We rent handling robots to sanitary-ware factories, where they carry unfired toilets into and out of glazing booths.
We need a floor-standing palletizing robot with its lifting fork, 200 a year. Our own control cabinet drives it.

1. Rated load: 120 kg at the tool flange, tool and ware together.
2. The flange centre must reach any point from 1.5 to 2.8 m from the turning axis, 0.4 to 1.6 m above the floor, over at least 300° of swing.
3. The ware must stay level and be turnable about the vertical.
4. The ware can't be gripped. It stands loose on stools 160 mm wide and 60 mm high. Its foot is 260 x 400 mm, and its centre of mass lies up to 350 mm above that. It must not slide or tip, even in an emergency stop.
5. Set-down within ±1 mm.
6. Swing of at least 80°/s when returning empty.
7. Two shifts, six days a week, in wet glaze dust: IP54.
8. Tool face: centring bore of 63 mm, with ten M10 threads and two 10 mm dowel holes at 30° steps on a 125 mm circle.
9. Floor: four M20 anchors, 960 x 860 mm apart.
10. Supply: 400 V drives in the cabinet, one power and one signal cable with MIL 5015 plugs (shells 36 and 28), and one 8 mm air line at 6 bar.
11. If an axis overruns its limit at top speed, only parts that a fitter can change on site may suffer.
12. Units move between sites. They must hang from a 2 t crane, and a fitter must be able to find the zero of every axis again without measuring instruments.

---

**What loose ware allows**

The ware sets the pace. With half a foot of 130 mm and a centre of mass 350 mm up, it tips at 130/350 = 0.37 g, so I limit the fork to 0.3 g. That also assumes friction above 0.3 on a dusty rubber pad, which needs a test. The pads' middle lies 410 mm beyond the flange axis. At 2.8 m reach the ware therefore travels at 3.21 m, and 0.3 g allows √(2.94/3.21) = 0.96 rad/s, or 55°/s. Only the empty fork may go faster. A light sensor at the fork's heel helps to prove that it is empty. In an emergency stop the control brakes along the path first, and only then drops the brakes.

**Keeping weight off the elbow**

Level ware that turns about the vertical needs four driven motions: swing, two arms and the flange. I take arms of 1,210 and 1,400 mm, with the shoulder 315 mm ahead of the turning axis and the flange 260 mm ahead of the wrist. With the arms kept 22.5° from straight, reach is 315 + 2,560 + 260 = 3,135 mm.

The lower arm carries the most when level. I estimate 285 kg at the elbow: 120 kg of load, 55 of wrist, 65 of forearm and 45 of links. That gives 285 x 9.81 x 1.21 = 3.4 kN m, and the arm's own weight adds about 0.9. A 35 N m servo through 159 to 1 at 85 per cent gives 4.7 kN m continuously. The margin of 0.4 kN m equals only 34 kg at the elbow.

That settles the layout. The plain alternative puts the forearm's motor and reducer at the elbow. They weigh 87 kg, which would add 1.0 kN m, far more than leaving out the push rod would save. I put both drives at the shoulder instead, facing each other. One turns the lower arm. The other turns a 480 mm crank, whose push rod moves the forearm's tail. The forearm needs about 2.7 kN m from an equal drive.

The flange could be kept level by a fifth drive. With ware on the fork it would hold about 850 N m, twice what the flange drive gives, and loose ware would slide off if that drive or its brake slipped. Two parallelogram links do the job without power, through a V-shaped crank at the elbow. At the forearm's lower limit, the wrist horn's lever shrinks to 0.35 x sin 17.5° = 0.105 m, so a link pulls 8 kN.

The push rod is another matter. At the drive's peak of 11 kN m and the flattest angle it pulls 11/(0.48 x sin 22.5°) = 60 kN. Its two pins are therefore solid 42CrMo4, with shanks of 60 and 50 mm right through crank and forearm. At the 45 mm neck, 31 mm from the rod's middle, the stress is 208 MPa. The four pins of the levelling links are hollow and held by one M16 screw each.

**Drives and joints**

The swing drive uses the same servo, with a 26:112 gear pair and a hollow 37.34 to 1 reducer, 161 to 1 in all. The loaded arm has about 2,750 kg m² at full reach. Speeding up at 0.3 g takes 0.83 rad/s² and 2.3 kN m, against 4.5 rated. At 90°/s the motor runs at 2,413 rpm, below its 3,000. The flange has a smaller servo with 121 to 1 and a 420 N m reducer. Ware held 0.41 m off axis at 0.3 g asks for about 130 N m. The reducers' own bearings carry the driven joints, and a ball bearing between lower arm and crank lets each steady the other. Taper roller pairs, set by shims or a ground spacer, carry the elbow, wrist and rods.

**Where iron is too heavy**

At 200 a year, sand casting suits the large hollow shapes. Patterns and cores give closed sections with lugs and hubs in place, which a weldment would need many plates and a stress relief to match. I allow 1.2° of draft on most walls and 3 mm of stock on machined faces. Base, turret, lower arm, drive crank and push rod are ductile iron. Forearm, links, elbow crank and wrist are A356. A forearm in iron, even with 8 mm walls instead of 12, would add about 40 kg and use up the shoulder's margin. The coaxial reducer seats in the turret's cheeks are bored in line. Shafts, sleeves and covers are turned.

The fork is milled from 40 mm aluminium plate. Its tines leave 190 mm between them for the 160 mm stool and thin toward the tips. An air nozzle clears glaze dust from the pads, and a small jet keeps the sensor's lens clean.

**When the swing doesn't stop**

At 90°/s the loaded arm holds ½ x 2,750 x 1.57² = 3.4 kJ. A rigid stop would send that into the castings. A steel dog under the turret meets a buffer on a soft S355 pin in the base instead. The pin starts to yield at about 33 kN, gives way through its whole section at about 55, and should bend over by some 42 mm, which means 81 kN on average. It then lifts out of its socket. The arm joints end on polyurethane pads meant for the drives' peak torque.

**Leads through five joints**

Ten lines leave a sheet-metal box behind the base, run a loose turn inside the base and rise through the hollow swing reducer. The swing twists them only between two clamps, 1.45 m apart along the harness: 170/1.45 = 117° per metre, in cable rated for 180. The wrist's leads pass through the lower arm, a conduit and the forearm. A rotary joint carries air and sensor lead past the flange axis. The box's board joins the encoder cables, and its back-up cell comes out on a lid.

**Building and servicing it**

Turret, reducer and base go together first and are bolted to the floor plate. Crank and push rod slide into the lower arm, and the set hangs between the cheeks while the reducers come in from outside. Forearm, links, wrist and fork follow, then the harness, in clips and split inserts that open. Grease goes in last, through a nipple at each reducer.

**Check against the brief**

1. 120 kg: to be tested. On estimated weights the shoulder needs 4.3 of its 4.7 kN m with the arm level, so the first castings must be weighed.
2. Reach and swing: met. The working area's four corners take 28 to 113° of the lower arm's 3 to 132° and -71 to 4° of the forearm's -115 to 20°, with 3,135 mm at most and 340° of swing.
3. Level: met, by links as long as their arms. Turnable: not shown. At 90° the foot ends 410 - 200 = 210 mm from the flange axis and the upper link's cap reaches 203 mm, so tall ware that overhangs its foot may strike it. The buyer must give the ware's outline and the angle needed. The flange itself turns ±360°, but further round the ware would strike the forearm.
4. Loose ware: the fork fits the stools, in height too, at 51 mm from its pads' top to the bottom of the air fitting under its heel, against 60. Sliding and emergency stops are to be tested.
5. ±1 mm: to be tested. The tail pin's 0.03 mm of play alone gives 0.03 x 1,400/480 = 0.09 mm at the wrist.
6. Empty swing: met, 90°/s.
7. Duty: not shown. Holding alone takes most of the shoulder's continuous rating, so the motors' torque over a whole cycle, and the reducers' life under it, have to be worked out. Reducer life and IP54 are to be tested.
8. Tool face: met, with a 63 mm bore, ten M10 threads and two 10 mm dowel holes on 125 mm.
9. Anchors: met, at 960 x 860 mm.
10. Supply: met, with 400 V motors, shells 36 and 28 and an 8 mm union for 10 bar.
11. Overrun: missed for the two arm joints. Their pads are meant to hold peak torque, which needs a sum, but from top speed they rely on the control braking first. Before release, both joints need replaceable shock absorbers that stop them from top speed without harm to castings or push rod. The absorbers' stroke and force have to be worked out, and so does the room for that stroke, as the pads stand only 1 to 3° beyond the joint limits. The model doesn't have the absorbers yet, only the pads. The flange has no stop. Its leads need none, as they cross a rotary joint, but tall ware would strike the forearm, and what that blow does to it has to be worked out. The swing's bending pin is to be tested.
12. Moving: I estimate 1,480 kg, within the crane's 2 t, and base and turret have M20 threads for hoist rings. How the whole robot hangs is to be tested. Finding the zeros: open. A pin is to find the swing's zero, and a two-pin gauge the other three. Their holes are drawn, but pin and gauge aren't in the model yet and must be added.

The weak spots are my own trades. The drive crank and the push rod at its buffer post see an estimated 200 and 230 MPa at peak torque. Soft grades of ductile iron yield at 250. Before release the grade has to be set and fatigue worked out, there and at the square corners of the push rod's pins, or the sections thickened. The large castings need trial pours. The open linkage can trap a hand, so the robot works behind a fence.

design.py (build123d, millimetres) builds the pieces and their assembly, and ends with product, the parts list, where each made piece names the folder of its shop programs. Its other words: bodies: what moves as one, the first standing still; joins: how the copies of a body hold; joints: a tree, each at 0 in the pose drawn; loops: pins that close a linkage; couples: gears, screws, belts and cables; cables: drawn only; order: each copy with the way it comes from, and how far; show: about six seconds of the product at work; stands: false if it is held, hung or bolted down; mounted: what a wall, door or bench holds; carries: the load of its use; yearly: how many are made in a year; spec: the ratings, loads, sizes and flows of such a product; drives: what moves each axis; tools: tool points with their payload. Part 1 of 5:

FILE: design.py
"""Four-axis palletizing arm for 120 kg, with a lifting fork.

Links are drawn in side view: x along the link, z toward the near side. A size called a side is measured that way from the arm's middle plane.
"""

import functools
import math
from bisect import bisect
from collections import namedtuple
from itertools import accumulate

from build123d import *


UP, DOWN = (Align.CENTER, Align.CENTER, Align.MIN), (Align.CENTER, Align.CENTER, Align.MAX)
FLIP = Rot(180, 0, 0)
SIDE_VIEW = Location(Plane.XZ)

Holes = namedtuple("Holes", "what places d depth kind pitch", defaults=("plain", None))  # kind: plain, pointed, counterbore, reamed, tapped, or tapped through
Seat = namedtuple("Seat", "what place face steps rim", defaults=((), 0))  # a machined face of that diameter, the (diameter, depth) steps bored in it, and the radius of a cast rim whose edge is broken


def polar(centre, radius, angle):
    return centre[0] + radius * math.cos(math.radians(angle)), centre[1] + radius * math.sin(math.radians(angle))


def ring(place, count, circle, start=0):
    """Places evenly spaced on a bolt circle."""
    return [place * Pos(*polar((0, 0), circle / 2, start + 360 * k / count)) for k in range(count)]


def faces(point, side):
    """The near and the far face of a pivot, each looking outward."""
    return [Pos(*point, side), Pos(*point, -side) * FLIP]


def on_rim(place, radius, angle):
    """A place on the rim of a round, looking outward."""
    return place * Rot(0, 0, angle) * Pos(radius, 0) * Rot(0, 90, 0)


# ---- Axes
SHOULDER = (315, 810)
ARM, FOREARM, TAIL = 1210, 1400, 480
REAR_LEG, REAR_LEG_ANGLE = 475, 152
FRONT_LEG, FRONT_LEG_ANGLE = 350, 47.5
WRIST_REACH, WRIST_DROP = 260, 200
ARM_ANGLE, FOREARM_ANGLE = 69, -23  # above level, as drawn
TURRET_LIMITS, ARM_LIMITS, FOREARM_LIMITS = (-170, 170), (3, 132), (-115, 20)  # the turret's buffer stands 1 degree beyond, the arm's 3 in front and 2 at the back
ELBOW = polar(SHOULDER, ARM, ARM_ANGLE)
WRIST = polar(ELBOW, FOREARM, FOREARM_ANGLE)
REAR_PIN, FRONT_PIN = polar((0, 0), REAR_LEG, REAR_LEG_ANGLE), polar((0, 0), FRONT_LEG, FRONT_LEG_ANGLE)
HORN = polar(SHOULDER, REAR_LEG, REAR_LEG_ANGLE)

# ---- Shop practice
DRAFT, STOCK, LEAD_IN, FIT, CLAMP_HOLE, CLAMP_SINK = 1.2, 3, 0.8, 0.02, 6.6, (14, 7)
STEP_LEAD_IN, SLIDE, PRESS = 0.5, 0.03, 0.05  # the lead-in of a seat inside another; the play of what is pushed in by hand, and the interference of what is pressed
PITCH = {3: 0.5, 4: 0.7, 5: 0.8, 6: 1, 8: 1.25, 10: 1.5, 12: 1.75, 16: 2, 20: 2.5}
CLEAR = {3: 3.4, 4: 4.5, 5: 5.5, 6: 6.6, 8: 9, 10: 11, 12: 13.5, 16: 17.5, 20: 22}
CAP_HEAD = {3: 5.5, 4: 7, 5: 8.5, 6: 10, 8: 13, 10: 16, 12: 18, 16: 24, 20: 30}
SUNK_HEAD = {6: 13.44, 12: 26.88, 16: 33.6}
EDGE_BREAK, RIM_BREAK = 0.5, 1  # chamfers on the cut edges that a hand meets; wider where the cut runs out in a cast or flame-cut face
DRILL_POINT = 0.6  # the slope of a cone of 118 degrees


def drafted(radius, height):
    """The radius of a cast round, that far from the parting."""
    return round(radius - height * math.tan(math.radians(DRAFT)), 1)


def clamping(depth, places=(), sunk=()):
    """Holes by which a casting is screwed down for milling; the sunk ones lie in a face that is milled."""
    return [Holes("clamping holes", [*places, *sunk], CLAMP_HOLE, depth), *[Holes("screw heads", sunk, *CLAMP_SINK, "pointed")] * bool(sunk)]


def mastering(*places):
    """At an axis's zero a gauge with two pins enters one such hole on each side of its joint."""
    return Holes("mastering gauge", places, 8, 10, "reamed")


def lifting(depth, *places):
    """Threads for M20 hoist rings, which come off once the robot stands."""
    return Holes("hoist rings", places, 20, depth, "tapped through")


# ---- Of two locating pins one is a diamond pin: its two lands stand across the line to the round dowel, so the holes' distance may stray
DiamondPin = namedtuple("DiamondPin", "d length shank head land press")  # the shank's length; the head's diameter and the width of its lands; the shank's interference, which keeps it from turning
BASE_PIN, FORK_PIN = DiamondPin(20, 40, 18, 19.9, 4, 0.04), DiamondPin(10, 20, 12, 9.97, 2, 0.03)  # they take up 0.23 and 0.07 each way

# ---- Bearings (bore, outside, width, outer ring's width) and lip seals (shaft, outside, width)
ROD_BEARING, PIVOT_BEARING, ELBOW_BEARING = (40, 68, 19, 14.5), (50, 80, 20, 15.5), (70, 110, 25, 19)  # 32008, 32010, 32014
FOOT_BEARING, TURRET_GEAR_BEARING, WRIST_GEAR_BEARING = (120, 180, 28), (100, 125, 13), (35, 47, 7)  # 6024, 61820, 61807; of each, only the ring that turns against the load is pressed
ROD_SEAL, PIVOT_SEAL, BELL_SEAL, WRIST_SEAL, ELBOW_SEAL, INPUT_SEAL = (45, 62, 8), (60, 72, 8), (60, 85, 8), (60, 85, 8), (80, 100, 10), (50, 72, 8)
TURRET_TUBE_SEAL, WRIST_TUBE_SEAL = (95, 120, 12), (32, 52, 7)
SHIM, ROD_SHIM, BELL_SHIM, ELBOW_SHIM = 1, (55, 68), (50, 62), (90, 110)  # packs of DIN 988 rings that set the taper bearings, each drawn as one

# ---- Servo motors: standard 180 and 130 flanges
Motor = namedtuple("Motor", "flange plate pilot pilot_high circle screw shaft shaft_long key end_thread body length cover stack")
MAIN_MOTOR = Motor(180, 20, 114.3, 4, 200, 12, 35, 79, (10, 8, 56), 12, 225, 330, 172, (160, 100, 150))
WRIST_MOTOR = Motor(130, 12, 110, 5, 145, 8, 22, 55, (6, 6, 36), 6, 130, 182, 80, (112, 66, 56))
POWER_SOCKET, SIGNAL_SOCKET, SOCKET_HIGH = 28, 18, 14
RATING_PLATE, MOTOR_SEAM, COVER_SCREW = (50, 70, 1), (12, 1), 5  # the seam of the end cover: its distance from the end, and its width

# ---- Cycloidal reducers; heights count from the carrier's face; bolts are (count, circle, thread)
# Their outsides and bolt patterns follow the RV series of these ratings
Reducer = namedtuple("Reducer", "ratio flange flange_at pilot pilot_at carrier height bore case_bolts carrier_bolts o_ring face_rings sleeve sleeve_bolts")
TURRET_REDUCER = Reducer(37.34, 520, (55, 90), 454, (12, 118), 390, 140, 138, (24, 490, 12), (12, 300, 16), (460, 4), [(160, 4)], (112, 170, 156), (6, 150, 8))
WRIST_REDUCER = Reducer(32.54, 196, (9, 27), 160, (6, 66), 130, 72, 42, (12, 178, 8), (8, 90, 8), (162, 2), [(45, 2)], (40, 72, 88), (6, 60, 5))
ARM_REDUCER = Reducer(159, 325, (64, 96), 280, (11, 104), 245, 119, 35, (16, 304, 12), (12, 190, 16), (268, 4), [(156, 3), (220, 3)], (32, 50, 152), None)
ARM_REDUCER_SPIGOT, ARM_REDUCER_GRIP = 256, 94
SPIGOT_PLAY = 0.04  # off the diameter of each pilot and carrier
INPUT_NOSE, DRAW_BOLT, BONDED_SEAL = 24, 80, (12.7, 18, 1.5)  # the input gear of axes 2 and 3 is drawn against its motor shaft's shoulder
GREASE_WAY, PORT_RING, NIPPLE_STANDOFF = 6, (10, 2), 1  # the nipple's taper thread is tight before its hexagon seats


def grease_way(reducer):
    """Where grease enters a carrier's face, between two screws; it passes the discs, and leaves by a plug on the motor's side."""
    count, circle, _ = reducer.carrier_bolts
    return Rot(0, 0, 180 / count) * Pos(circle / 2, 0)


def grease_inlet(carrier, reducer, rim, below):
    """The nipple's thread in the rim of the piece that a carrier stands on, that far below it, and the two holes that join them."""
    way, run = carrier * grease_way(reducer), rim - reducer.carrier_bolts[1] / 2
    nipple = on_rim(way * Pos(0, 0, -below), run, 0)
    return [Holes("grease nipple", [nipple], 10, 7, "tapped", 1), Holes("grease way", [nipple], GREASE_WAY, run), Holes("grease way", [way], GREASE_WAY, below + 4)]


# ---- Spur stages of axes 1 and 4
Stage = namedtuple("Stage", "module pinion wheel width hub washer recess bearing_fit")
TURRET_STAGE, WRIST_STAGE = Stage(2.5, 26, 112, 28, 56, (50, 9), 3, 0.03), Stage(1.5, 27, 100, 20, 36, (30, 5), 2, 0.015)
BACKLASH = 0.06  # of the module, off each gear's teeth
PINION_PROUD = 0.5  # beyond the motor shaft's end, so that its washer clamps it
TURRET_MOTOR_OFFSET = TURRET_STAGE.module * (TURRET_STAGE.pinion + TURRET_STAGE.wheel) / 2
WRIST_MOTOR_OFFSET = WRIST_STAGE.module * (WRIST_STAGE.pinion + WRIST_STAGE.wheel) / 2

# ---- Rod pivots, six with like bearings; heights count from the face that carries the pin
EYE_R, EYE_WIDE, EYE_GAP = 49, 58, 6
PIN_SPIGOT, PIN_FLANGE, PIN_SHOULDER, PIN_SCREW, SPACER_WIDE = (32, 12), (58, 4), 17, 16, 4
PIN_TOP = PIN_SHOULDER + 2 * ROD_BEARING[2] + SPACER_WIDE
END_PLATE_THICK, CAP_SPIGOT, CAP_FLANGE, CAP_HIGH, CAP_ROOM = 10, 4, 5, 13, 6.5
CUP_DEEP = CAP_SPIGOT + SHIM
Cap = namedtuple("Cap", "d bore screws")
ROD_CAP, PIVOT_CAP = Cap(86, ROD_BEARING[1], (4, 77, 4)), Cap(102, PIVOT_BEARING[1], (6, 91, 5))
EYE_STEPS = [(ROD_BEARING[1], EYE_GAP + EYE_WIDE - PIN_SHOULDER), (ROD_SEAL[1], EYE_WIDE - 2), (PIN_FLANGE[0] + 1, EYE_WIDE - 1)]
PIN_STEPS = [(PIN_SPIGOT[0], PIN_SPIGOT[1] + 1)]
# The levelling links pull 8 kN at most, on screwed-down pins. The push rod pulls up to 60 kN, on solid pins whose shanks go right through crank and forearm
CRANK_PIN_SHANK, CRANK_PIN_FLANGE, TAIL_PIN_SHANK, PIN_KEEPER = 60, 72, 50, (70, 8)


def cap_holes(place, cap):
    count, circle, thread = cap.screws
    return Holes("cap screws", ring(place, count, circle, 45), thread, 13, "tapped")


def pin_thread(place):
    return Holes("pin screw", [place], PIN_SCREW, 58, "tapped through")


# ---- Holders of the harness. Each squeezes a split rubber insert that has a hole for every lead
Lead = namedtuple("Lead", "at d")  # its place in an insert, and its diameter
SQUEEZE = 0.4  # inserts are drawn so much wider than their seats, and their holes so much narrower than the leads
BUNDLE = {"wrist power": Lead((6, 0), 9), "wrist encoder": Lead((-1.5, -6), 7), "air": Lead((-1.5, 6), 8), "sensor": Lead((-7, 0), 5)}
BUNDLE_AT, HARNESS_INSERT = 16, (60, 20)  # the wrist's bundle in the harness of axis 1; diameter and length of that harness's inserts
HARNESS = {**{name: Lead(polar((0, 0), 20, angle), d) for name, angle, d in (("turret power", 145, 14), ("shoulder power", 66, 14), ("elbow power", -66, 14),
                                                                             ("turret encoder", 184, 7), ("shoulder encoder", 105, 7), ("elbow encoder", -105, 7))},
           **{name: Lead((BUNDLE_AT + x, y), d) for name, ((x, y), d) in BUNDLE.items()}}
Clip = namedtuple("Clip", "bore wide screw_x")
CLIP_BAND, CLIP_LEGS = 2.5, 2
CONDUIT_D, CONDUIT_THREAD, BOOT_HOLE = 28, (32, 1.5, 13), 26  # the fittings' thread, its pitch and length; the hole that is cast for it
CABLE_CLIP, CONDUIT_CLIP, HARNESS_CLIP = Clip(29, 17, 24), Clip(CONDUIT_D - SQUEEZE, 17, 24), Clip(*HARNESS_INSERT, 42)


def in_clip(place, clip=CABLE_CLIP):
    """The middle of a clip that stands at that place, with z along what it holds."""
    return place * Pos(0, 0, clip.bore / 2 + CLIP_BAND) * Rot(-90, 0, 0)


def clip_ears(place, clip=CABLE_CLIP):
    return [place * Pos(way * clip.screw_x, 0) for way in (-1, 1)]


def conduit_threads(depth, *places):
    return Holes("conduit fittings", places, CONDUIT_THREAD[0], depth, "tapped through", CONDUIT_THREAD[1])


# ---- Floor frame
FLOOR_PLATE, FLOOR_CORNER = (1120, 1200, 30), 10
RAIL, RAIL_Y = (100, 50, 4, 8), 545  # box section: width, height, wall, corner
ANCHORS = Holes("anchors", [Pos(x, y, FLOOR_PLATE[2]) for x in (-480, 480) for y in (-430, 430)], 22, 38)
BASE_BOLTS = [(sx * a, sy * b) for a, b in ((320, 270), (270, 320)) for sx in (-1, 1) for sy in (-1, 1)]  # 640 x 540, both ways
BASE_DOWELS = [(-220, 300), (220, 300)]
FLOOR_HOLES = [ANCHORS,
               Holes("base bolts", [Pos(*p, FLOOR_PLATE[2]) for p in BASE_BOLTS], 20, 36, "tapped through"),
               Holes("dowels", [Pos(*p, FLOOR_PLATE[2]) for p in BASE_DOWELS], BASE_PIN.d, BASE_PIN.shank, "reamed")]

# ---- Base; heights count from the floor
BASE_FOOT, BASE_FOOT_AT, BASE_PAD = 740, (35, 70), (300, 300, 134)
BASE_FLARE = [(332, 66), (262, 165), (222, 236)]
BASE_WALL, BASE_TOP, BASE_CEILING = 16, 256, 217
TURRET_REDUCER_Z, BASE_BOLT_Z = 250, 68
TURRET_CARRIER = Pos(0, 0, TURRET_REDUCER_Z) * Rot(0, 0, 75)
BASE_GREASE = grease_inlet(TURRET_CARRIER, TURRET_REDUCER, 221, 7)
# Axis 1 ends where the dog under the turret's front meets the buffer on the base's stop pin. In an overrun the pin bends over in its well, and is then replaced:
# the 3.4 kJ of the loaded arm at top speed bend it by 42 at under 100 kN, which dog and castings bear
STOP_R, STOP_DOG = 322, (40, 80, 53)  # the dog's diameter, length, and depth in the turret
STOP_PIN, STOP_PIN_NECK, STOP_PIN_TOP, STOP_PIN_PLAY, STOP_BUFFER = 48, (35, 68), 301, 0.2, (34, 60, 36)  # the neck's diameter and the length of the taper to it; the buffer's bore, diameter and length
STOP_BOSS_PLAN, STOP_BOSS_FOOT, STOP_WELL, STOP_WELL_FLOOR, STOP_SOCKET, WELL_PLUG = (92, 140, 24), 106, (58, 112, 16), 184, 70, 12
STOP_PIN_AT = Pos(-STOP_R, 0, STOP_WELL_FLOOR)
ZERO_PIN, ZERO_PIN_X, ZERO_LUG, ZERO_LUG_TOP = 10, -275, (44, 40, 8, -265), 288  # at the zero of axis 1 a pin drops through the turret's tab into the lug
BASE_CLIP = Pos(-300, 0, STOP_BOSS_FOOT) * FLIP * Rot(0, 0, -90)  # a key reaches its screws through the duct's window
BASE_LINER = (680, 3)  # the harness's loop slides on this disc, which lies between the foot's pads
DUCT_END, DUCT_WIDE, DUCT_TOP, DUCT_WINDOW = -440, 300, 232, (190, 100)
BOX_Z, BOX_SCREWS = 152, [(x, y) for x in (-137, 137) for y in (-55, 55)]
BOX_FACE = Location(Plane((DUCT_END, 0, BOX_Z), x_dir=(0, -1, 0), z_dir=(-1, 0, 0)))
ZERO_POST, ZERO_POST_AT, ZERO_POST_SCREWS = (72, 30, 18, 22, 78), Pos(-402, 0, DUCT_TOP + 2), [(-24, 0), (-4, 0)]  # foot's length, width and height; post's length and height
BASE_SEATS = [Seat("reducer seat", Pos(0, 0, BASE_TOP), 450, [(TURRET_REDUCER.carrier, BASE_TOP - TURRET_REDUCER_Z), (TURRET_TUBE_SEAL[1], 24), (108, BASE_TOP - BASE_CEILING + 1)], 218.5),
              Seat("zero post pad", ZERO_POST_AT, 84),
              *[Seat("bolt seat", Pos(*p, BASE_BOLT_Z), 42) for p in BASE_BOLTS]]
BASE_PADS = [Seat("foot pad", Pos(sx * BASE_PAD[0], sy * BASE_PAD[1], FLOOR_PLATE[2]) * FLIP, 186) for sx in (-1, 1) for sy in (-1, 1)]
CARRIER_SCREWS = ring(Pos(0, 0, BASE_CEILING + 2) * FLIP, *TURRET_REDUCER.carrier_bolts[:2], 15)
BASE_UNDER_SEATS = [*BASE_PADS, *[Seat("screw seat", p, 30) for p in CARRIER_SCREWS]]
BASE_CLAMPS = clamping(40, [Pos(x, y, BASE_FOOT_AT[1]) for x in (-130, 130) for y in (-345, 345)])
BASE_HOLES = [Holes("foot bolts", [Pos(*p, BASE_BOLT_Z) for p in BASE_BOLTS], CLEAR[20], 46),
              Holes("dowels", [Pos(*p, FLOOR_PLATE[2] + 1) * FLIP for p in BASE_DOWELS], BASE_PIN.d, 22, "reamed"),
              Holes("carrier screws", CARRIER_SCREWS, CLEAR[16], 38),
              Holes("box screws", [BOX_FACE * Pos(*p) for p in BOX_SCREWS], 6, 15, "tapped"),
              Holes("zero post screws", [ZERO_POST_AT * Pos(*p) for p in ZERO_POST_SCREWS], 8, 24, "tapped through"),
              Holes("drain", [Rot(0, 0, -20) * Pos(0, -328, 84) * Rot(90, 0, 0)], 20, 48),
              Holes("zero pin", [Pos(ZERO_PIN_X, 0, ZERO_LUG_TOP)], ZERO_PIN, 15, "reamed"),
              Holes("pilot and knock-out hole", [STOP_PIN_AT], 24, STOP_WELL_FLOOR - STOP_BOSS_FOOT + 3), Holes("stop pin's socket", [STOP_PIN_AT], STOP_PIN, STOP_SOCKET, "pointed"),
              Holes("harness clip", clip_ears(BASE_CLIP, HARNESS_CLIP), 6, 13, "tapped"),
              lifting(46, *[Pos(sx * 332, sy * 332, BASE_FOOT_AT[1]) for sx in (-1, 1) for sy in (-1, 1)]), *BASE_GREASE]

# ---- Turret; outlines are chains of (x, y, radius), hollow where the radius is negative
SKIRT = [(290, 305), (290, 332), (246, 396), (243, 458)]
GEAR_ROOM_R, GEAR_ROOM_TOP, TURRET_MOTOR_Z, TURRET_MOTOR_ANGLE, TUBE_PAD_Z = 222, 438, 480, 145, 462
CHEEK_IN, CHEEK_OUT, CHEEK_FACE, CHEEK_HUB_R, HORN_R = 197, 246, 250, 171, 50
NEAR_CHEEK = [(-62, 365, 20), (235, 435, 90), (*SHOULDER, 164), (12, 1034, -60), (*HORN, HORN_R), (-262, 800, -150)]
FAR_CHEEK = [(-20, 365, 20), (235, 435, 90), (*SHOULDER, 164)]
CHEEK_WINDOW = [(-36, 836, 12), (-30, 562, 16), (118, 836, 12)]
CABLE_HOLE_AT, CABLE_HOLE, CABLE_HOLE_DRAFT = (184, 476), (50, 72, 14), 2
GROMMET_WALL, GROMMET_FLANGE, GROMMET_LIP = 2.5, 5, 3
APRON = [(110, 361, 12), (235, 436, 86), (342, 500, 12), (235, 436, -62)]
BUFFER_FACE, BUFFER_ANGLE, BACK_BUFFER_ANGLE = (429, 590), 42, 148  # the bracket has a pad for the arm's front lug, and one on its back for the heel
SHOULDER_BUFFER, BUFFER_PLATE, BUFFER_SCREWS, ROD_BUFFER_SIZE = (240, 70, 30), 6, (-55, 55), (40, 40)
BRACKET_LOW, BRACKET_TOP = (polar(polar(BUFFER_FACE, -8, BUFFER_ANGLE), way * 30, BUFFER_ANGLE + 90) for way in (-1, 1))
BUFFER_BRACKET = [(*polar(polar(BRACKET_TOP, -8, BACK_BUFFER_ANGLE), 214, BACK_BUFFER_ANGLE + 90), 16), (*BRACKET_LOW, 8), (*BRACKET_TOP, 8)]
BACK_BUFFER_FACE = polar(polar(BRACKET_TOP, 8, BACK_BUFFER_ANGLE), 45, BACK_BUFFER_ANGLE + 90)
BUFFER_BRACKET_WIDE = 280
BRACKET_TIE, BRACKET_TIE_SIDE = [(170, 430, 12), (376, 536, 12)], 110  # the heel bends the bracket forward, so a web ties its back to the deck
ZERO_TAB = [(-346, 315, 10), (-250, 315, 10), (-225, 395, 14)]
STOP_BOSS, STOP_BOSS_SIDE = [(250, 311, 6), (352, 311, 6), (352, 364, 6), (290, 390, 6)], 42
TURRET_MOTOR = Rot(0, 0, TURRET_MOTOR_ANGLE) * Pos(TURRET_MOTOR_OFFSET, 0, TURRET_MOTOR_Z)
CHEEK_FACES = [SIDE_VIEW * p for p in faces(SHOULDER, CHEEK_FACE)]
HORN_FACE = SIDE_VIEW * Pos(*HORN, CHEEK_FACE)
CASE_FACE = Pos(0, 0, TURRET_REDUCER_Z + TURRET_REDUCER.flange_at[1]) * FLIP
TUBE_SCREWS = (4, 122, 6)
CHEEK_CLIP_AT = (112, 612)
CHEEK_CLIPS = [SIDE_VIEW * Pos(*CHEEK_CLIP_AT, CHEEK_OUT), SIDE_VIEW * Pos(*CHEEK_CLIP_AT, -CHEEK_OUT) * FLIP]
CLIP_SCREW_X, CLIP_AXIS, CLIP_CABLES = CABLE_CLIP.screw_x, CABLE_CLIP.bore / 2 + CLIP_BAND, [Lead((5, 0), 14), Lead((-7, 0), 7)]
CHEEK_CLIP_SCREWS = [p for clip in CHEEK_CLIPS for p in clip_ears(clip)]
DECK_CLIP_AT = (150, -125)  # toward the turret's motor and beside it
DECK_CLIP = Rot(0, 0, TURRET_MOTOR_ANGLE) * Pos(*DECK_CLIP_AT, SKIRT[-1][1]) * Rot(0, 0, -90)
BUFFER_PLACES = [Location(Plane((x, 0, z), x_dir=(0, 1, 0), z_dir=Vector(*polar((0, 0), 1, angle)).rotate(Axis.X, 90)))
                 for (x, z), angle in ((BUFFER_FACE, BUFFER_ANGLE), (BACK_BUFFER_FACE, BACK_BUFFER_ANGLE))]
# A degree beyond the limits of axis 3, the drive crank's flank or its lug meets a pad on a ledge inside the near cheek
CRANK_HUB_R, CRANK_FLANK_ANGLE, CRANK_LUG_ANGLE, CRANK_OVERRUN = 138, 88, 220, 1  # from the crank's line: the way that its flank looks, and the way that its lug points
CRANK_BUFFER, CRANK_BUFFER_SIDE, FLANK_BUFFER_AT, LUG_BUFFER_AT = (140, 50, 24), 167, 390, 250
STOP_LEDGE, STOP_LEDGE_SIDE = (30, 152, 6), 128  # thickness, length and corner
CRANK_STOPS = [SIDE_VIEW * Pos(*SHOULDER) * Rot(0, 0, 180 + angle) * Pos(face + CRANK_BUFFER[2], along)
               for angle, face, along in ((FOREARM_LIMITS[1] + CRANK_OVERRUN + CRANK_FLANK_ANGLE, CRANK_HUB_R, -FLANK_BUFFER_AT),
                                          (FOREARM_LIMITS[0] - CRANK_OVERRUN + CRANK_LUG_ANGLE - 90, 0, LUG_BUFFER_AT))]
CRANK_BUFFERS = [on_rim(stop * Pos(0, 0, CRANK_BUFFER_SIDE), 0, 180) * Rot(0, 0, 90) for stop in CRANK_STOPS]
BUFFER_HOLES = Holes("buffers", [p * Pos(x, 0) for p in BUFFER_PLACES + CRANK_BUFFERS for x in BUFFER_SCREWS], 10, 18, "tapped")
TURRET_PORT = Pos(120, -120, SKIRT[-1][1])
TURRET_UNDER_SEATS = [Seat("reducer seat", Pos(0, 0, SKIRT[0][1]) * FLIP, 0, [(TURRET_REDUCER.flange + 6, 35), (TURRET_REDUCER.pilot, 66)]),
                      Seat("stop dog", Pos(STOP_R, 0, SKIRT[0][1]) * FLIP, 0, [(STOP_DOG[0], STOP_DOG[2])])]
STOP_DOG_AT = TURRET_UNDER_SEATS[1].place * Pos(0, 0, -STOP_DOG[2])
TURRET_TOP_SEATS = [Seat("motor seat", TURRET_MOTOR, 240, [(MAIN_MOTOR.pilot, 6), (80, TURRET_MOTOR_Z - GEAR_ROOM_TOP + 1)]),
                    Seat("tube seat", Pos(0, 0, TUBE_PAD_Z), 146, [(106, TUBE_PAD_Z - GEAR_ROOM_TOP + 1)], 70)]
CHEEK_SEATS = [Seat("reducer seat", p, 346, [(ARM_REDUCER.pilot, CHEEK_FACE - CHEEK_IN + 3)], CHEEK_HUB_R - 2) for p in CHEEK_FACES]
HORN_SEAT = Seat("pin seat", HORN_FACE, 86, PIN_STEPS, 38)
SKIRT_CLAMPS = clamping(54, [Pos(*polar((0, 0), 277, a), 354) for a in (-150, -75, 75, 150)])
TOOLING_BOSS = (36, 22, 7, 50, 432)  # length, width, corner and place on the far cheek; it ends level with the skirt's rim
LEG_ROOT = (16, 14, SHOULDER[1] + CHEEK_HUB_R + 1)  # length, width and top of what stays of a cast-on leg
TURRET_HOLES = [Holes("reducer case", ring(CASE_FACE, *TURRET_REDUCER.case_bolts[:2], 7.5), 12, 23, "tapped"),
                Holes("motor", ring(TURRET_MOTOR, 4, MAIN_MOTOR.circle, 45), 12, 24, "tapped"),
                Holes("tube flange", ring(Pos(0, 0, TUBE_PAD_Z), *TUBE_SCREWS[:2], 10), 6, 14, "tapped"),
                Holes("arm reducers", [h for p in CHEEK_FACES for h in ring(p, *ARM_REDUCER.case_bolts[:2])], 12, 26, "tapped"),
                Holes("cable clips", [*CHEEK_CLIP_SCREWS, DECK_CLIP * Pos(CLIP_SCREW_X, 0)], 6, 13, "tapped"),
                Holes("grease outlet", [TURRET_PORT], 10, 24, "tapped through", 1),
                Holes("zero pin", [Pos(ZERO_PIN_X, 0, SKIRT[0][1]) * FLIP], ZERO_PIN, 84, "reamed"),
                mastering(*[on_rim(SIDE_VIEW * p, CHEEK_HUB_R - 0.5, 0) for p in faces(SHOULDER, CHEEK_IN + 10)]),  # lower arm upright, forearm level
                lifting(CHEEK_OUT - CHEEK_IN + 6, *[SIDE_VIEW * p for p in faces((150, 700), CHEEK_OUT)]),
                BUFFER_HOLES, pin_thread(HORN_FACE)]

# ---- Motor adapter of axes 2 and 3; heights count from the reducer's flange
ADAPTER_FLANGE, ADAPTER_DOME, ADAPTER_HIGH, ADAPTER_ROOM = 16, 276, 63, (236, 27)
ADAPTER_SEATS = [Seat("motor seat", Pos(0, 0, ADAPTER_HIGH), 280, [(MAIN_MOTOR.pilot, 6), (INPUT_SEAL[1], 23), (58, ADAPTER_HIGH - ADAPTER_ROOM[1] + 1)], ADAPTER_DOME / 2 - 1),
                 *[Seat("screw seat", p, 20) for p in ring(Pos(0, 0, ADAPTER_FLANGE), *ARM_REDUCER.case_bolts[:2])]]
ADAPTER_UNDER_SEAT = Seat("reducer seat", FLIP, 330, [(ARM_REDUCER_SPIGOT, 9)], ARM_REDUCER.flange / 2 + 0.5)
ADAPTER_PORTS = ring(Pos(0, 0, ADAPTER_HIGH), 2, 212, 90)
ADAPTER_CLAMPS = clamping(22, sunk=ring(FLIP, 4, 304, 11.25))
ADAPTER_HOLES = [Holes("case screws", ring(Pos(0, 0, ADAPTER_FLANGE), *ARM_REDUCER.case_bolts[:2]), CLEAR[12], 22),
                 Holes("motor", ring(Pos(0, 0, ADAPTER_HIGH), 4, MAIN_MOTOR.circle, 45), 12, 23, "tapped"),
                 Holes("grease outlet and drain", ADAPTER_PORTS, 10, 40, "tapped through", 1)]
ARM_REDUCER_SIDE = CHEEK_FACE - ARM_REDUCER.flange_at[0]
CARRIER_RECESS = 4

# ---- Lower arm
ARM_WALL, ARM_FOOT_R, ARM_HEAD_R = 12, 163, 98
ARM_OUTLINE = [(0, 0, ARM_FOOT_R), (190, -232, -100), (930, 168, 300), (ARM, 0, ARM_HEAD_R), (860, -283, 400), (210, 217, -100)]
ARM_WIDTHS = [(-200, 133), (140, 133), (200, 120), (825, 120), (1110, 168), (1340, 168)]
ARM_FRONT_LUG = [(70, -109, 10), (147, -197, 10), (215, -110, 10)]
ARM_REAR_LUG = [(200, 100, 10), (172, 150, 10), (140, 153, 10), (100, 100, 10)]
ARM_HEEL = [(-142, 16, 10), (-40, 140, 10), (-179, 161, 10)]
ARM_LUG_SIDE = 112
ARM_WINDOWS, ARM_WINDOW_D = (315, 560, 805), 125  # they also take the sling when the arm is hoisted
FORK_GAP, FORK_FACE, FORK_BOSS_R = 110, 175, 81
FORK_NOSE, FORK_NOSE_R, FORK_SLOPE = (1012, 0), 55, 60  # the floor between the ears falls away to front and rear
FORK_CORNERS = [polar(polar(FORK_NOSE, FORK_NOSE_R + 10, way * FORK_SLOPE), 208, way * (FORK_SLOPE + 90)) for way in (-1, 1)]
FORK_FLOOR = [(*FORK_CORNERS[0], 10), (1400, -160, 10), (1400, 160, 10), (*FORK_CORNERS[1], 10), (*FORK_NOSE, -FORK_NOSE_R)]
ELBOW_BUFFER = (180, 70, 30)  # the forearm meets one of them a degree beyond its folded and its stretched limit
RECESS_FLOOR, RECESS_SIDE, TAIL_BUFFER_AT = 86, 96, 780  # the pad for the forearm's tail lies in a recess of the rear wall
TAIL_RECESS = [(740, RECESS_FLOOR + 10, 10), (1000, RECESS_FLOOR + 10, 10), (1000, 140, 10), (696, 140, 10)]
ELBOW_BUFFERS = [on_rim(Pos(*FORK_NOSE), FORK_NOSE_R, -FORK_SLOPE) * Pos(0, -ELBOW_BUFFER[1] / 2), on_rim(Pos(TAIL_BUFFER_AT, 0), RECESS_FLOOR, 90)]
ELBOW_BUFFER_HOLES = Holes("buffers", [p * Pos(x, 0) for p in ELBOW_BUFFERS for x in BUFFER_SCREWS], 10, ARM_WALL + 5, "tapped through")
FOOT_FACE, FOOT_BEARING_SIDE, FOOT_BOSS_R, FOOT_HUB = 137, 107, 135, (106, 103)  # the bearing's hub: radius and inner side
FOOT_SLOT, FOOT_SLOT_WIDE = [(0, 0, 40), (45, 175, 30), (-185, 175, 30), (-195, 0, 30), (-130, -140, 30)], 96
ARM_CABLE_AT = (760, 30)
ARM_BOOT = Pos(*ARM_CABLE_AT, -ARM_WIDTHS[2][1]) * FLIP
ARM_CLIP = Location(Plane((ARM_WINDOWS[0], 99, 0), x_dir=(0, 0, 1), z_dir=(0, -1, 0)))  # on a pad inside the rear wall, across from the first window
ELBOW_CONE = 133
ELBOW_STEPS = [(ELBOW_BEARING[1], FORK_FACE - ELBOW_CONE + 2), (ELBOW_SEAL[1], 59), (88, FORK_FACE - FORK_GAP + 1)]
COVER_D, COVER_FLANGE, COVER_SCREWS = 148, 12, (6, 130, 6)
FORK_FACES = faces((ARM, 0), FORK_FACE)
ARM_DRIVE_FACE = Pos(0, 0, -ARM_REDUCER_SIDE - CARRIER_RECESS) * FLIP
ARM_CARRIER = ARM_DRIVE_FACE * Pos(0, 0, -CARRIER_RECESS) * Rot(0, 0, 30)
ARM_GREASE = grease_inlet(ARM_CARRIER, ARM_REDUCER, FOOT_BOSS_R - 1, 20)
ARM_NEAR_SEATS = [Seat("elbow bearing", FORK_FACES[0], 172, ELBOW_STEPS, FORK_BOSS_R),  # the two reducers locate arm and crank, so the foot bearing's outer ring floats in a plain bore
                  Seat("foot bearing", Pos(0, 0, FOOT_FACE), 2 * FOOT_HUB[0] + 8, [(FOOT_BEARING[1] + SLIDE, FOOT_FACE - FOOT_HUB[1] + 1)], FOOT_HUB[0])]
ARM_FAR_SEATS = [Seat("elbow bearing", FORK_FACES[1], 172, ELBOW_STEPS, FORK_BOSS_R), Seat("reducer seat", ARM_DRIVE_FACE, 274, [(ARM_REDUCER.carrier, CARRIER_RECESS)], FOOT_BOSS_R - 2)]
ARM_CLAMPS = clamping(70, [f for a in (135, 225) for f in faces(polar((0, 0), 142, a), ARM_WIDTHS[0][1])] + [f for y in (-56, 56) for f in faces((ARM - 90, y), ARM_WIDTHS[-1][1])])
ARM_HOLES = [Holes("cover screws", [h for p in FORK_FACES for h in ring(p, *COVER_SCREWS[:2])], 6, 17, "tapped"),
             Holes("carrier screws", ring(ARM_CARRIER, *ARM_REDUCER.carrier_bolts[:2]), 16, 30, "tapped"),
             Holes("harness clip", [ARM_CLIP * Pos(CLIP_SCREW_X, 0)], 6, 22, "tapped through"),
             mastering(on_rim(Pos(0, 0, 20 - ARM_REDUCER_SIDE), FOOT_BOSS_R - 1, -90)), ELBOW_BUFFER_HOLES, *ARM_GREASE, conduit_threads(ARM_WALL + 4, ARM_BOOT)]

# ---- Drive crank
CRANK_LUG = [(*polar(polar((0, 0), reach, CRANK_LUG_ANGLE), r, CRANK_LUG_ANGLE + 90), r) for reach, r in ((160, -20), (265, 12))]  # the root and the tip of its radial face
CRANK_OUTLINE = [(0, 0, CRANK_HUB_R), (385, -92, -72), (TAIL, 0, 55), (530, 58, 26), (470, 96, 26), (0, 0, CRANK_HUB_R), *CRANK_LUG]
CRANK_SIDES, CRANK_PIN_SIDE, CRANK_KEEPER_SIDE = (145, 189), 143, 186  # it is solid, as the push rod pulls beside it
CRANK_DRIVE_FACE, CRANK_PIN_FACE, CRANK_KEEPER_FACE = Pos(0, 0, ARM_REDUCER_SIDE + CARRIER_RECESS), Pos(TAIL, 0, CRANK_PIN_SIDE) * FLIP, Pos(TAIL, 0, CRANK_KEEPER_SIDE)
SPIGOT_END, FOOT_RETAINER, RETAINER_SCREWS = FOOT_BEARING_SIDE + 3, (86, 134, 6, 2.8), (6, 104, 6)  # a ring clamps the foot bearing's inner ring: bore, outside, thickness and its pilot's length
CRANK_SPIGOT = [(FOOT_BEARING[0] + FIT, SPIGOT_END, FOOT_BEARING_SIDE + FOOT_BEARING[2]), (136, FOOT_BEARING_SIDE + FOOT_BEARING[2], CRANK_SIDES[0] - 2)]  # ground to m6
CRANK_BORE = 84
CRANK_CARRIER = Pos(0, 0, ARM_REDUCER_SIDE) * Rot(0, 0, 180)
CRANK_GREASE = grease_inlet(CRANK_CARRIER, ARM_REDUCER, CRANK_OUTLINE[0][2], 20)
CRANK_SEATS = [Seat("reducer seat", CRANK_DRIVE_FACE, 272, [(ARM_REDUCER.carrier, CARRIER_RECESS)]), Seat("keeper seat", CRANK_KEEPER_FACE, PIN_KEEPER[0] + 4),
               Seat("pin seat", CRANK_PIN_FACE, 88, [(CRANK_PIN_SHANK, CRANK_KEEPER_SIDE - CRANK_PIN_SIDE + 1)])]
CRANK_CLAMPS = clamping(50, [Pos(x, y, CRANK_SIDES[1]) for x, y in ((165, 0), (165, 60), (525, 62))])
CRANK_HOLES = [Holes("carrier screws", ring(CRANK_CARRIER, *ARM_REDUCER.carrier_bolts[:2]), 16, 29, "tapped"),
               Holes("bearing retainer", ring(Pos(0, 0, SPIGOT_END) * FLIP, *RETAINER_SCREWS[:2]), RETAINER_SCREWS[2], 14, "tapped"),
               mastering(on_rim(Pos(0, 0, ARM_REDUCER_SIDE - 20), CRANK_OUTLINE[0][2] - 0.3, 180)), *CRANK_GREASE]

# ---- Forearm: rows of x, underside, top and half width
FOREARM_ROWS = [(-480, -54, 112, 58), (-420, -40, 146, 62), (-330, 0, 192, 69), (-240, 22, 232, 78), (-150, 5, 250, 88), (-50, -36, 257, 95), (50, -40, 258, 97),
                (135, -4, 255, 97), (200, 19, 250, 96), (280, 24, 242, 94), (380, 18, 230, 91), (510, 9, 207, 86), (700, -6, 167, 78), (890, -22, 134, 70),
                (1075, -38, 98, 63), (1240, -52, 70, 56), (FOREARM, -57, 57, 50)]
FOREARM_WALL, FOREARM_ROOM_END, FOREARM_FULLNESS = 12, 1340, 5
TAIL_END, TAIL_HALF = [(-TAIL, 0, 60), (-TAIL + 6, 58, 60)], 63
FOREARM_HUB, FOREARM_HUB_R, FOREARM_TIP, FOREARM_TIP_R, TAIL_SIDE = 103, 84, 61, 61, 73
# The wrist's two bearings stand back to back on a rib in the tip. The shaft clamps their inner rings on a spacer, so their thrust never reaches the wrist's ears
TIP_RIB = (72, 28)  # bore and side
TIP_STEPS = [(WRIST_SEAL[1], 11), (PIVOT_BEARING[1], FOREARM_TIP - TIP_RIB[1]), (TIP_RIB[0], FOREARM_TIP + 1)]
FOREARM_OPENINGS = [(-250, 22, 70), (330, 22, 80), (640, -1, 80), (950, -27, 64)]  # x, underside, diameter; they also take a sling
CONDUIT_IN, CONDUIT_OUT = (760, 162), (1215, 82)
FOREARM_BOOTS = [Pos(*p) * Rot(-90, 0, 0) for p in (CONDUIT_IN, CONDUIT_OUT)]
FOREARM_CLIP = Pos(300, 150, -100) * FLIP * Rot(0, 0, 90)
TAIL_HUB_R, HUB_BOSS_R, PIN_BOSS_R = 52, 66, 37
HUB_FACES, TIP_FACES, TAIL_FACES = faces((0, 0), FOREARM_HUB), faces((FOREARM, 0), FOREARM_TIP), faces((-TAIL, 0), TAIL_SIDE)
FOREARM_NEAR_SEATS, FOREARM_FAR_SEATS = ([Seat("elbow shaft", hub, 140, [(ELBOW_BEARING[0], 50)], HUB_BOSS_R),
                                          Seat("wrist bearing", tip, 2 * FOREARM_TIP_R + 4, TIP_STEPS, drafted(FOREARM_TIP_R, FOREARM_TIP)),
                                          Seat("tail pin", tail, 80, [(TAIL_PIN_SHANK, 50)], PIN_BOSS_R)] for hub, tip, tail in zip(HUB_FACES, TIP_FACES, TAIL_FACES))
FOREARM_CLAMPS = clamping(62, [f for x in (-44, 44) for f in faces((x, 78), FOREARM_HUB - 4)] + [f for y in (-18, 24) for f in faces((FOREARM - 70, y), FOREARM_TIP)])
FOREARM_HOLES = [Holes("conduit clip", clip_ears(FOREARM_CLIP, CONDUIT_CLIP), 6, 22, "tapped through"), conduit_threads(28, *FOREARM_BOOTS)]

# ---- Push rod and levelling links: I sections with ribbed pockets
Rod = namedtuple("Rod", "length outline web pockets caps clamps")  # caps: the side that each eye opens to
ROD_HALF = 22
PUSH_ROD_RIBS, LINK_RIBS, UPPER_RIBS = (175, 462, 748, 1035), (60, 333, 605, 877, 1150), (230, 543, 857, 1170)
ROD_POST = [(830, 10, -60), (906, 10, 10), (934, 10, 10), (1010, 10, -60)]  # the buffer's post runs out in wide arcs, as it stands on the flange that the bow stretches most
PUSH_ROD = Rod(ARM, [(0, 0, 40), (180, -50, -120), *ROD_POST, (1030, -50, -120), (ARM, 0, 40), (1180, 45, 45), (1020, 58, 120), (120, 92, 86), (20, 72, 76)], 12,
               [[(a + 18, 94, 12), (b - 18, 94, 12), (b - 18, 154, 12), (a + 18, 154, 12)] for a, b in zip(PUSH_ROD_RIBS, PUSH_ROD_RIBS[1:])]
               + [[(5, 85, 22), (60, 68, 12), (157, 96, 12), (157, 154, 12), (45, 130, 22)], [(1053, 96, 12), (1150, 64, 14), (1053, 146, 12)]],
               (-1, 1), [(250, 124), (605, 124), (960, 124)])
LEVELLING_LINK = Rod(ARM, [(0, 0, 33), (ARM, 0, 33)], 26, [[(a + 26, 0, 21), (b - 26, 0, 21)] for a, b in zip(LINK_RIBS, LINK_RIBS[1:])], (1, 1), [(130, 0), (560, 0), (1080, 0)])
UPPER_LINK = Rod(FOREARM, [(0, 0, 40), (190, -136, -150), (1210, -136, -150), (FOREARM, 0, 40), (1230, -56, 150), (170, -56, 150)], 26,
                 [[(a + 33, 54, 28), (b - 33, 54, 28)] for a, b in zip(UPPER_RIBS, UPPER_RIBS[1:])] + [[(92, 33, 24), (197, 54, 27)], [(1203, 54, 27), (1308, 33, 24)]],
                 (-1, 1), [(150, 45), (700, 54), (1250, 45)])
ROD_BUFFER = Pos(920, 0) * Rot(90, 0, 0)
ROD_BUFFER_HOLE = Holes("buffer", [ROD_BUFFER], 8, 26, "tapped")


def eye_faces(rod):
    """Each eye's cap face, then the faces behind them."""
    pairs = [faces((x, 0), EYE_WIDE / 2)[::way] for x, way in zip((0, rod.length), rod.caps)]
    return [p[0] for p in pairs], [p[1] for p in pairs]


def rod_seats(rod):
    front, back = eye_faces(rod)
    rim = drafted(EYE_R, EYE_WIDE / 2)
    return [Seat("bearing seat", p, 2 * EYE_R + 2, EYE_STEPS, rim) for p in front] + [Seat("eye face", p, 2 * EYE_R + 2, [(EYE_STEPS[-1][0], 3)], rim) for p in back]


def rod_clamps(rod):
    return clamping(rod.web + 4, [Pos(*p, rod.web / 2) for p in rod.clamps])


# ---- Elbow crank; its legs are solid, as the links pull beside them
BELL_OUTLINE = [(0, 0, 60), (*FRONT_PIN, 46), (-19, 136, -40), (*REAR_PIN, 50)]
BELL_SIDES, BELL_PARTING, BELL_HUB, BELL_HUB_R, BELL_CONE = (203, 247), 235, (196, 257), 63, 207
BELL_RIB = (72, BELL_CONE + PIVOT_BEARING[2], BELL_CONE + PIVOT_BEARING[2] + SPACER_WIDE + SHIM)  # bore and sides; the bearings stand back to back on it, as the links pull on opposite sides
BELL_HUB_FACE, BELL_REAR_FACE, BELL_FRONT_FACE = Pos(0, 0, BELL_HUB[1]), Pos(*REAR_PIN, CHEEK_FACE), Pos(*FRONT_PIN, 200) * FLIP
BELL_FRONT_R, BELL_RIMS = 48, [drafted(BELL_HUB_R, abs(side - BELL_PARTING)) for side in BELL_HUB]
BELL_SEATS = [Seat("bearing seat", BELL_HUB_FACE, 128, [(PIVOT_BEARING[1], BELL_HUB[1] - BELL_RIB[2]), (BELL_RIB[0], 32)], BELL_RIMS[1]), Seat("pin seat", BELL_REAR_FACE, 80, PIN_STEPS, PIN_BOSS_R),
              Seat("bearing seat", Pos(0, 0, BELL_HUB[0]) * FLIP, 128, [(BELL_SEAL[1], BELL_SEAL[2] + 1), (PIVOT_BEARING[1], BELL_RIB[1] - BELL_HUB[0]), (BELL_RIB[0], 33)], BELL_RIMS[0]),
              Seat("pin seat", BELL_FRONT_FACE, 100, PIN_STEPS, drafted(BELL_FRONT_R, BELL_PARTING - BELL_FRONT_FACE.position.Z))]
BELL_CLAMPS = clamping(52, [Pos(*polar((0, 0), r, a), BELL_SIDES[1]) for r, a in ((100, REAR_LEG_ANGLE), (270, FRONT_LEG_ANGLE))], [Pos(*polar((0, 0), REAR_LEG - 42, REAR_LEG_ANGLE), CHEEK_FACE)])
BELL_HOLES = [cap_holes(BELL_HUB_FACE, PIVOT_CAP), pin_thread(BELL_FRONT_FACE), pin_thread(BELL_REAR_FACE)]

# ---- Wrist; heights count from its pivot
WRIST_WALL, WRIST_GAP, WRIST_FACE, WRIST_BOSS_R, HORN_SIDES = (96, 110), 65, 116, 63, (76, 130)
WRIST_NEAR_WALL = [(0, 0, 60), (80, -68, 24), (262, -84, 8), (262, 62, 12), (*FRONT_PIN, 43)]
WRIST_LEDGE, WRIST_LEDGE_SIDE = (112, 40, 10, 208, -68), 114  # length, height, corner and middle
# The ears are the two sides of a box, whose cross wall stands between the forearm's throat and a tray; both are given in plan
WRIST_YOKE = [(0, 0, 60), (80, -68, 24), (238, -80, 12), (238, -52, 12), (178, 0, -40)]
CROSS_WALL, THROAT_CORNER, TRAY_SIDE, TRAY_FLOOR = (78, 96), 15, 76, -74
WRIST_TRAY = [(CROSS_WALL[1] + 20, 20 - TRAY_SIDE, 20), (160, 14 - TRAY_SIDE, 14), (WRIST_REACH, 0, -102), (160, TRAY_SIDE - 14, 14), (CROSS_WALL[1] + 20, TRAY_SIDE - 20, 20)]
HORN_FRAME, HORN_FRAME_SIDE = [(0, 0, 56), (232, -56, 20), (*FRONT_PIN, 39)], 78  # ribs inside the near wall join pivot, barrel and horn
HORN_POCKET = [(82, 62, 22), (196, -4, 22), (196, 140, 22), (162, 140, 22)]
WRIST_NOSE = [(-92, 255, 108), (-40, 255, 107), (12, 255, 98), (64, 254, 82), (116, 251, 62), (168, 246, 43), (228, 237, 24)]  # height, centre, radius
BARREL_R, BARREL_AT, WRIST_DECK, WRIST_ROOM = 100, -150, -36, (83, -106, -64)
WRIST_REDUCER_Z = BARREL_AT - WRIST_REDUCER.flange_at[1]
WRIST_AXIS = Pos(WRIST_REACH, 0)
WRIST_MOTOR_AT = WRIST_AXIS * Rot(0, 0, 90) * Pos(WRIST_MOTOR_OFFSET, 0, WRIST_DECK)
WRIST_FACES = [SIDE_VIEW * p for p in faces((0, 0), WRIST_FACE)]
WRIST_HORN_FACE = SIDE_VIEW * Pos(*FRONT_PIN, HORN_SIDES[1])
SLEEVE_D, SLEEVE_FLANGE = 65, 13  # a flanged sleeve in each ear

WRIST_STEPS = [(PIVOT_CAP.d + 1, SLEEVE_FLANGE + SHIM), (SLEEVE_D - 2, WRIST_FACE - WRIST_GAP + 1)]
SLEEVE_SEATS = [Seat("sleeve bore", p * Pos(0, 0, -WRIST_STEPS[0][1]), 0, [(SLEEVE_D, WRIST_STEPS[1][1] - WRIST_STEPS[0][1])]) for p in WRIST_FACES]  # bored in line
WRIST_CASE_FACE = WRIST_AXIS * Pos(0, 0, BARREL_AT) * FLIP
WRIST_PORT = WRIST_AXIS * Pos(-56, -42, WRIST_DECK - 4)
WRIST_CLIP = SIDE_VIEW * Pos(100, -22, -WRIST_WALL[1]) * FLIP * Rot(0, 0, 70)
# The hose and the sensor's lead pass axis 4 through a rotary joint on top of its tube; heights count from the tube's end
ROTARY_CUP, ROTARY_BODY, ROTARY_PORTS = (44, 12), (50, 7, 66), [(26, 14, 12), (50, 9, 10)]  # diameter and depth; diameter, foot and top; height, diameter and length
TORQUE_ARM, TORQUE_ARM_SCREW_X = (16, 1.5, 37), 46  # a spring strip: width, thickness, and where it turns down to the deck
WRIST_TUBE_TOP = WRIST_DECK + 18
WRIST_SEATS = [*[Seat("flange recess", p, 128, WRIST_STEPS, WRIST_BOSS_R - 2) for p in WRIST_FACES], Seat("pin seat", WRIST_HORN_FACE, 98, PIN_STEPS, 46),
               Seat("reducer seat", WRIST_CASE_FACE, 204, [(WRIST_REDUCER.pilot, 44)], BARREL_R),
               Seat("motor seat", WRIST_MOTOR_AT, 176, [(WRIST_MOTOR.pilot, 6), (52, WRIST_DECK - WRIST_ROOM[2] + 1)]),
               Seat("tube seal", WRIST_AXIS * Pos(0, 0, WRIST_DECK), 72, [(WRIST_TUBE_SEAL[1], 9), (40, WRIST_DECK - WRIST_ROOM[2] + 1)])]
WRIST_WALL_CLAMPS = clamping(36, [SIDE_VIEW * Pos(x, z, WRIST_WALL[1]) for x, z in ((88, 62), (190, 6), (180, 134))])
WRIST_FLOOR_CLAMPS = clamping(20, [Pos(125, y, TRAY_FLOOR) for y in (-55, 0, 55)])  # they also drain the tray
WRIST_HOLES = [*[cap_holes(seat.place, PIVOT_CAP) for seat in SLEEVE_SEATS], pin_thread(WRIST_HORN_FACE),
               Holes("reducer case", ring(WRIST_CASE_FACE, *WRIST_REDUCER.case_bolts[:2], 15), 8, 20, "tapped"),
               Holes("motor", ring(WRIST_MOTOR_AT, 4, WRIST_MOTOR.circle, 45), 8, 16, "tapped"),
               Holes("grease outlet", [WRIST_PORT], 10, 28, "tapped through", 1),
               Holes("torque arm", [WRIST_AXIS * Pos(TORQUE_ARM_SCREW_X, 0, WRIST_DECK - 4)], 5, 12, "tapped"),
               Holes("harness clip", [WRIST_CLIP * Pos(CLIP_SCREW_X, 0)], 6, 13, "tapped"),
               mastering(on_rim(WRIST_AXIS * Pos(0, 0, BARREL_AT + 12), BARREL_R, 180))]

# ---- Tool flange: 160 across, bore 63, ten M10 and two dowels of 10 on a circle of 125; heights count from its face
FLANGE_D, FLANGE_THICK, FLANGE_PILOT, FLANGE_CIRCLE = 160, 26, (63, 8), 125
FLANGE_BACK = WRIST_DROP + WRIST_REDUCER_Z
WRIST_TUBE_BORE, WRIST_TUBE_COLLAR, WRIST_TUBE_PILOT, WRIST_TUBE_SCREWS = 26, (70, 4), 6, (4, 60, 4)  # the tube is screwed to the reducer's carrier
COLLAR_ROOM = (72, 9)  # in the flange, clear of the collar and its screws
TOOL_BOLTS = [polar((0, 0), FLANGE_CIRCLE / 2, a) for a in range(0, 360, 30) if a % 180]
TOOL_DOWELS = [polar((0, 0), FLANGE_CIRCLE / 2, a) for a in (0, 180)]
FLANGE_SCREWS = ring(FLIP, *WRIST_REDUCER.carrier_bolts[:2], 22.5)
FLANGE_HOLES = [Holes("tool screws", [Pos(*p) * FLIP for p in TOOL_BOLTS], 10, FLANGE_THICK + 4, "tapped through"),
                Holes("tool dowels", [Pos(*p) * FLIP for p in TOOL_DOWELS], FORK_PIN.d, 8.5, "reamed"),
                Holes("carrier screws", FLANGE_SCREWS, CLEAR[8], FLANGE_THICK + 3), Holes("screw heads", FLANGE_SCREWS, 14.5, 9, "counterbore")]
WRIST_CARRIER = Pos(0, 0, FLANGE_BACK) * Rot(0, 0, 112.5)
FLANGE_GREASE = grease_inlet(WRIST_CARRIER, WRIST_REDUCER, FLANGE_D / 2, 10)
FLANGE_RIM_HOLES = [mastering(on_rim(Pos(0, 0, FLANGE_THICK - 10), FLANGE_D / 2, 180)), *FLANGE_GREASE]

# ---- Lifting fork; its top lies at z = 0
FORK_OUTLINE = [(-155, -55, 25), (140, -120, 30), (605, -135, 15), (605, -110, 15), (230, -45, -50), (230, 45, -50), (605, 110, 15), (605, 135, 15), (140, 120, 30), (-155, 55, 25)]
FORK_THICK, FORK_TAPER = 40, (160, 620, 14)  # the underside rises from the first x to the last, where it is that thick
FORK_PAD, FORK_PADS = (340, 40, 3), [Pos(410, y) for y in (-122.5, 122.5)]
FORK_UNDER = Pos(0, 0, -FORK_THICK) * FLIP
FORK_GROOVE = (166, 32, 22)  # end, width and depth of the groove in its underside that hose and lead lie in
SENSOR_AT, SENSOR = Pos(112, 0), (14, 31, 25)  # at its heel, looking along the tines: length below and above the top, and the height of its beam
NOZZLE_AT = Pos(148, 0)  # its fan sweeps both pads
AIR_ELBOW_AT, AIR_ELBOW = NOZZLE_AT * Pos(0, 0, FORK_GROOVE[2] - FORK_THICK) * Rot(0, 0, 165) * FLIP, (12, 22)  # height and reach of its socket
LENS_JET = Holes("lens jet", [NOZZLE_AT * Pos(-11.5, 0) * Rot(0, -36, 0) * Pos(0, 0, 1)], 2, 15)  # from the nozzle's bore, aimed at the sensor's lens
FORK_BORE = 36
FORK_HOLES = [Holes("tool screws", [FORK_UNDER * Pos(*p) for p in TOOL_BOLTS], CLEAR[10], FORK_THICK + 4), Holes("screw heads", [FORK_UNDER * Pos(*p) for p in TOOL_BOLTS], 18, 11, "counterbore"),
              Holes("dowels", [Pos(*p) for p in TOOL_DOWELS], FORK_PIN.d, FORK_PIN.shank, "reamed"), LENS_JET,
              *[Holes(what, [place], d, FORK_THICK - FORK_GROOVE[2] + 3, "tapped through", 1) for what, place, d in (("part sensor", SENSOR_AT, 12), ("air nozzle", NOZZLE_AT, 10))]]

# ---- Connector box; its panel lies on z = 0 and its open side looks up
BOX, BOX_SHEET, BOX_BEND, BOX_FLANGE, BOX_RELIEF, BOX_GAP = (250, 150, 133), 2, 2, 148, 6, 0.2  # its corner seams are filled with sealant
BOX_BREAK = 0.3  # the chamfer on its outer cut edges, but for the sealed seams
FOAM, GASKET = 3, 2  # the gaskets' thickness, free and squeezed down to their spacer rings
BOX_SPACER, LID_SPACER = (6.4, 12), (4.3, 8)
GLAND_PLATE = (2 * BOX_FLANGE, BOX[1] + 8, 4)
# The harness is made on the bench and laid into a split frame, whose window passes its plugs
ENTRY_FRAME, ENTRY_WINDOW, ENTRY_SCREWS, CLINCH_HOLE = (150, 64, 17), (112, 46, 3), [(x, y) for x in (-66, 66) for y in (-22, 22)], 6.4
GROMMET_PITCH = 21
GROMMETS = {name: (GROMMET_PITCH * (column - 2), GROMMET_PITCH * (0.5 - row))
            for row, names in enumerate((("turret power", "shoulder encoder", "shoulder power", "air", "wrist power"),
                                         ("turret encoder", "elbow encoder", "elbow power", "sensor", "wrist encoder"))) for column, name in enumerate(names)}
Connector = namedtuple("Connector", "at hole flange pitch")
POWER_CONNECTOR, SIGNAL_CONNECTOR = Connector((82, 18), 58, 64, 49), Connector((16, 30), 45, 51, 40)  # MIL 5015 shells 36 and 28
AIR_INLET, AIR_INLET_HOLE, EARTH_STUD = (30, -45), 16, (90, -48)
BOARD, BOARD_AT, BOARD_HOLES = (70, 110, 1.6), (-66, 0), [(x, y) for x in (-30, 30) for y in (-50, 50)]
BOARD_HEADER, BOARD_SOCKETS = (-24, 16), [(6, 32.25 - 10 * k) for k in range(4)]
CELL_AT, CELL_HOLDER_PEG = (0, -34), (23.24, -6, 2.64)  # the holder's two pegs lie opposite each other: x, y and diameter
STANDOFF = (4.2, 10, 4)  # shank, height and depth of its blind thread
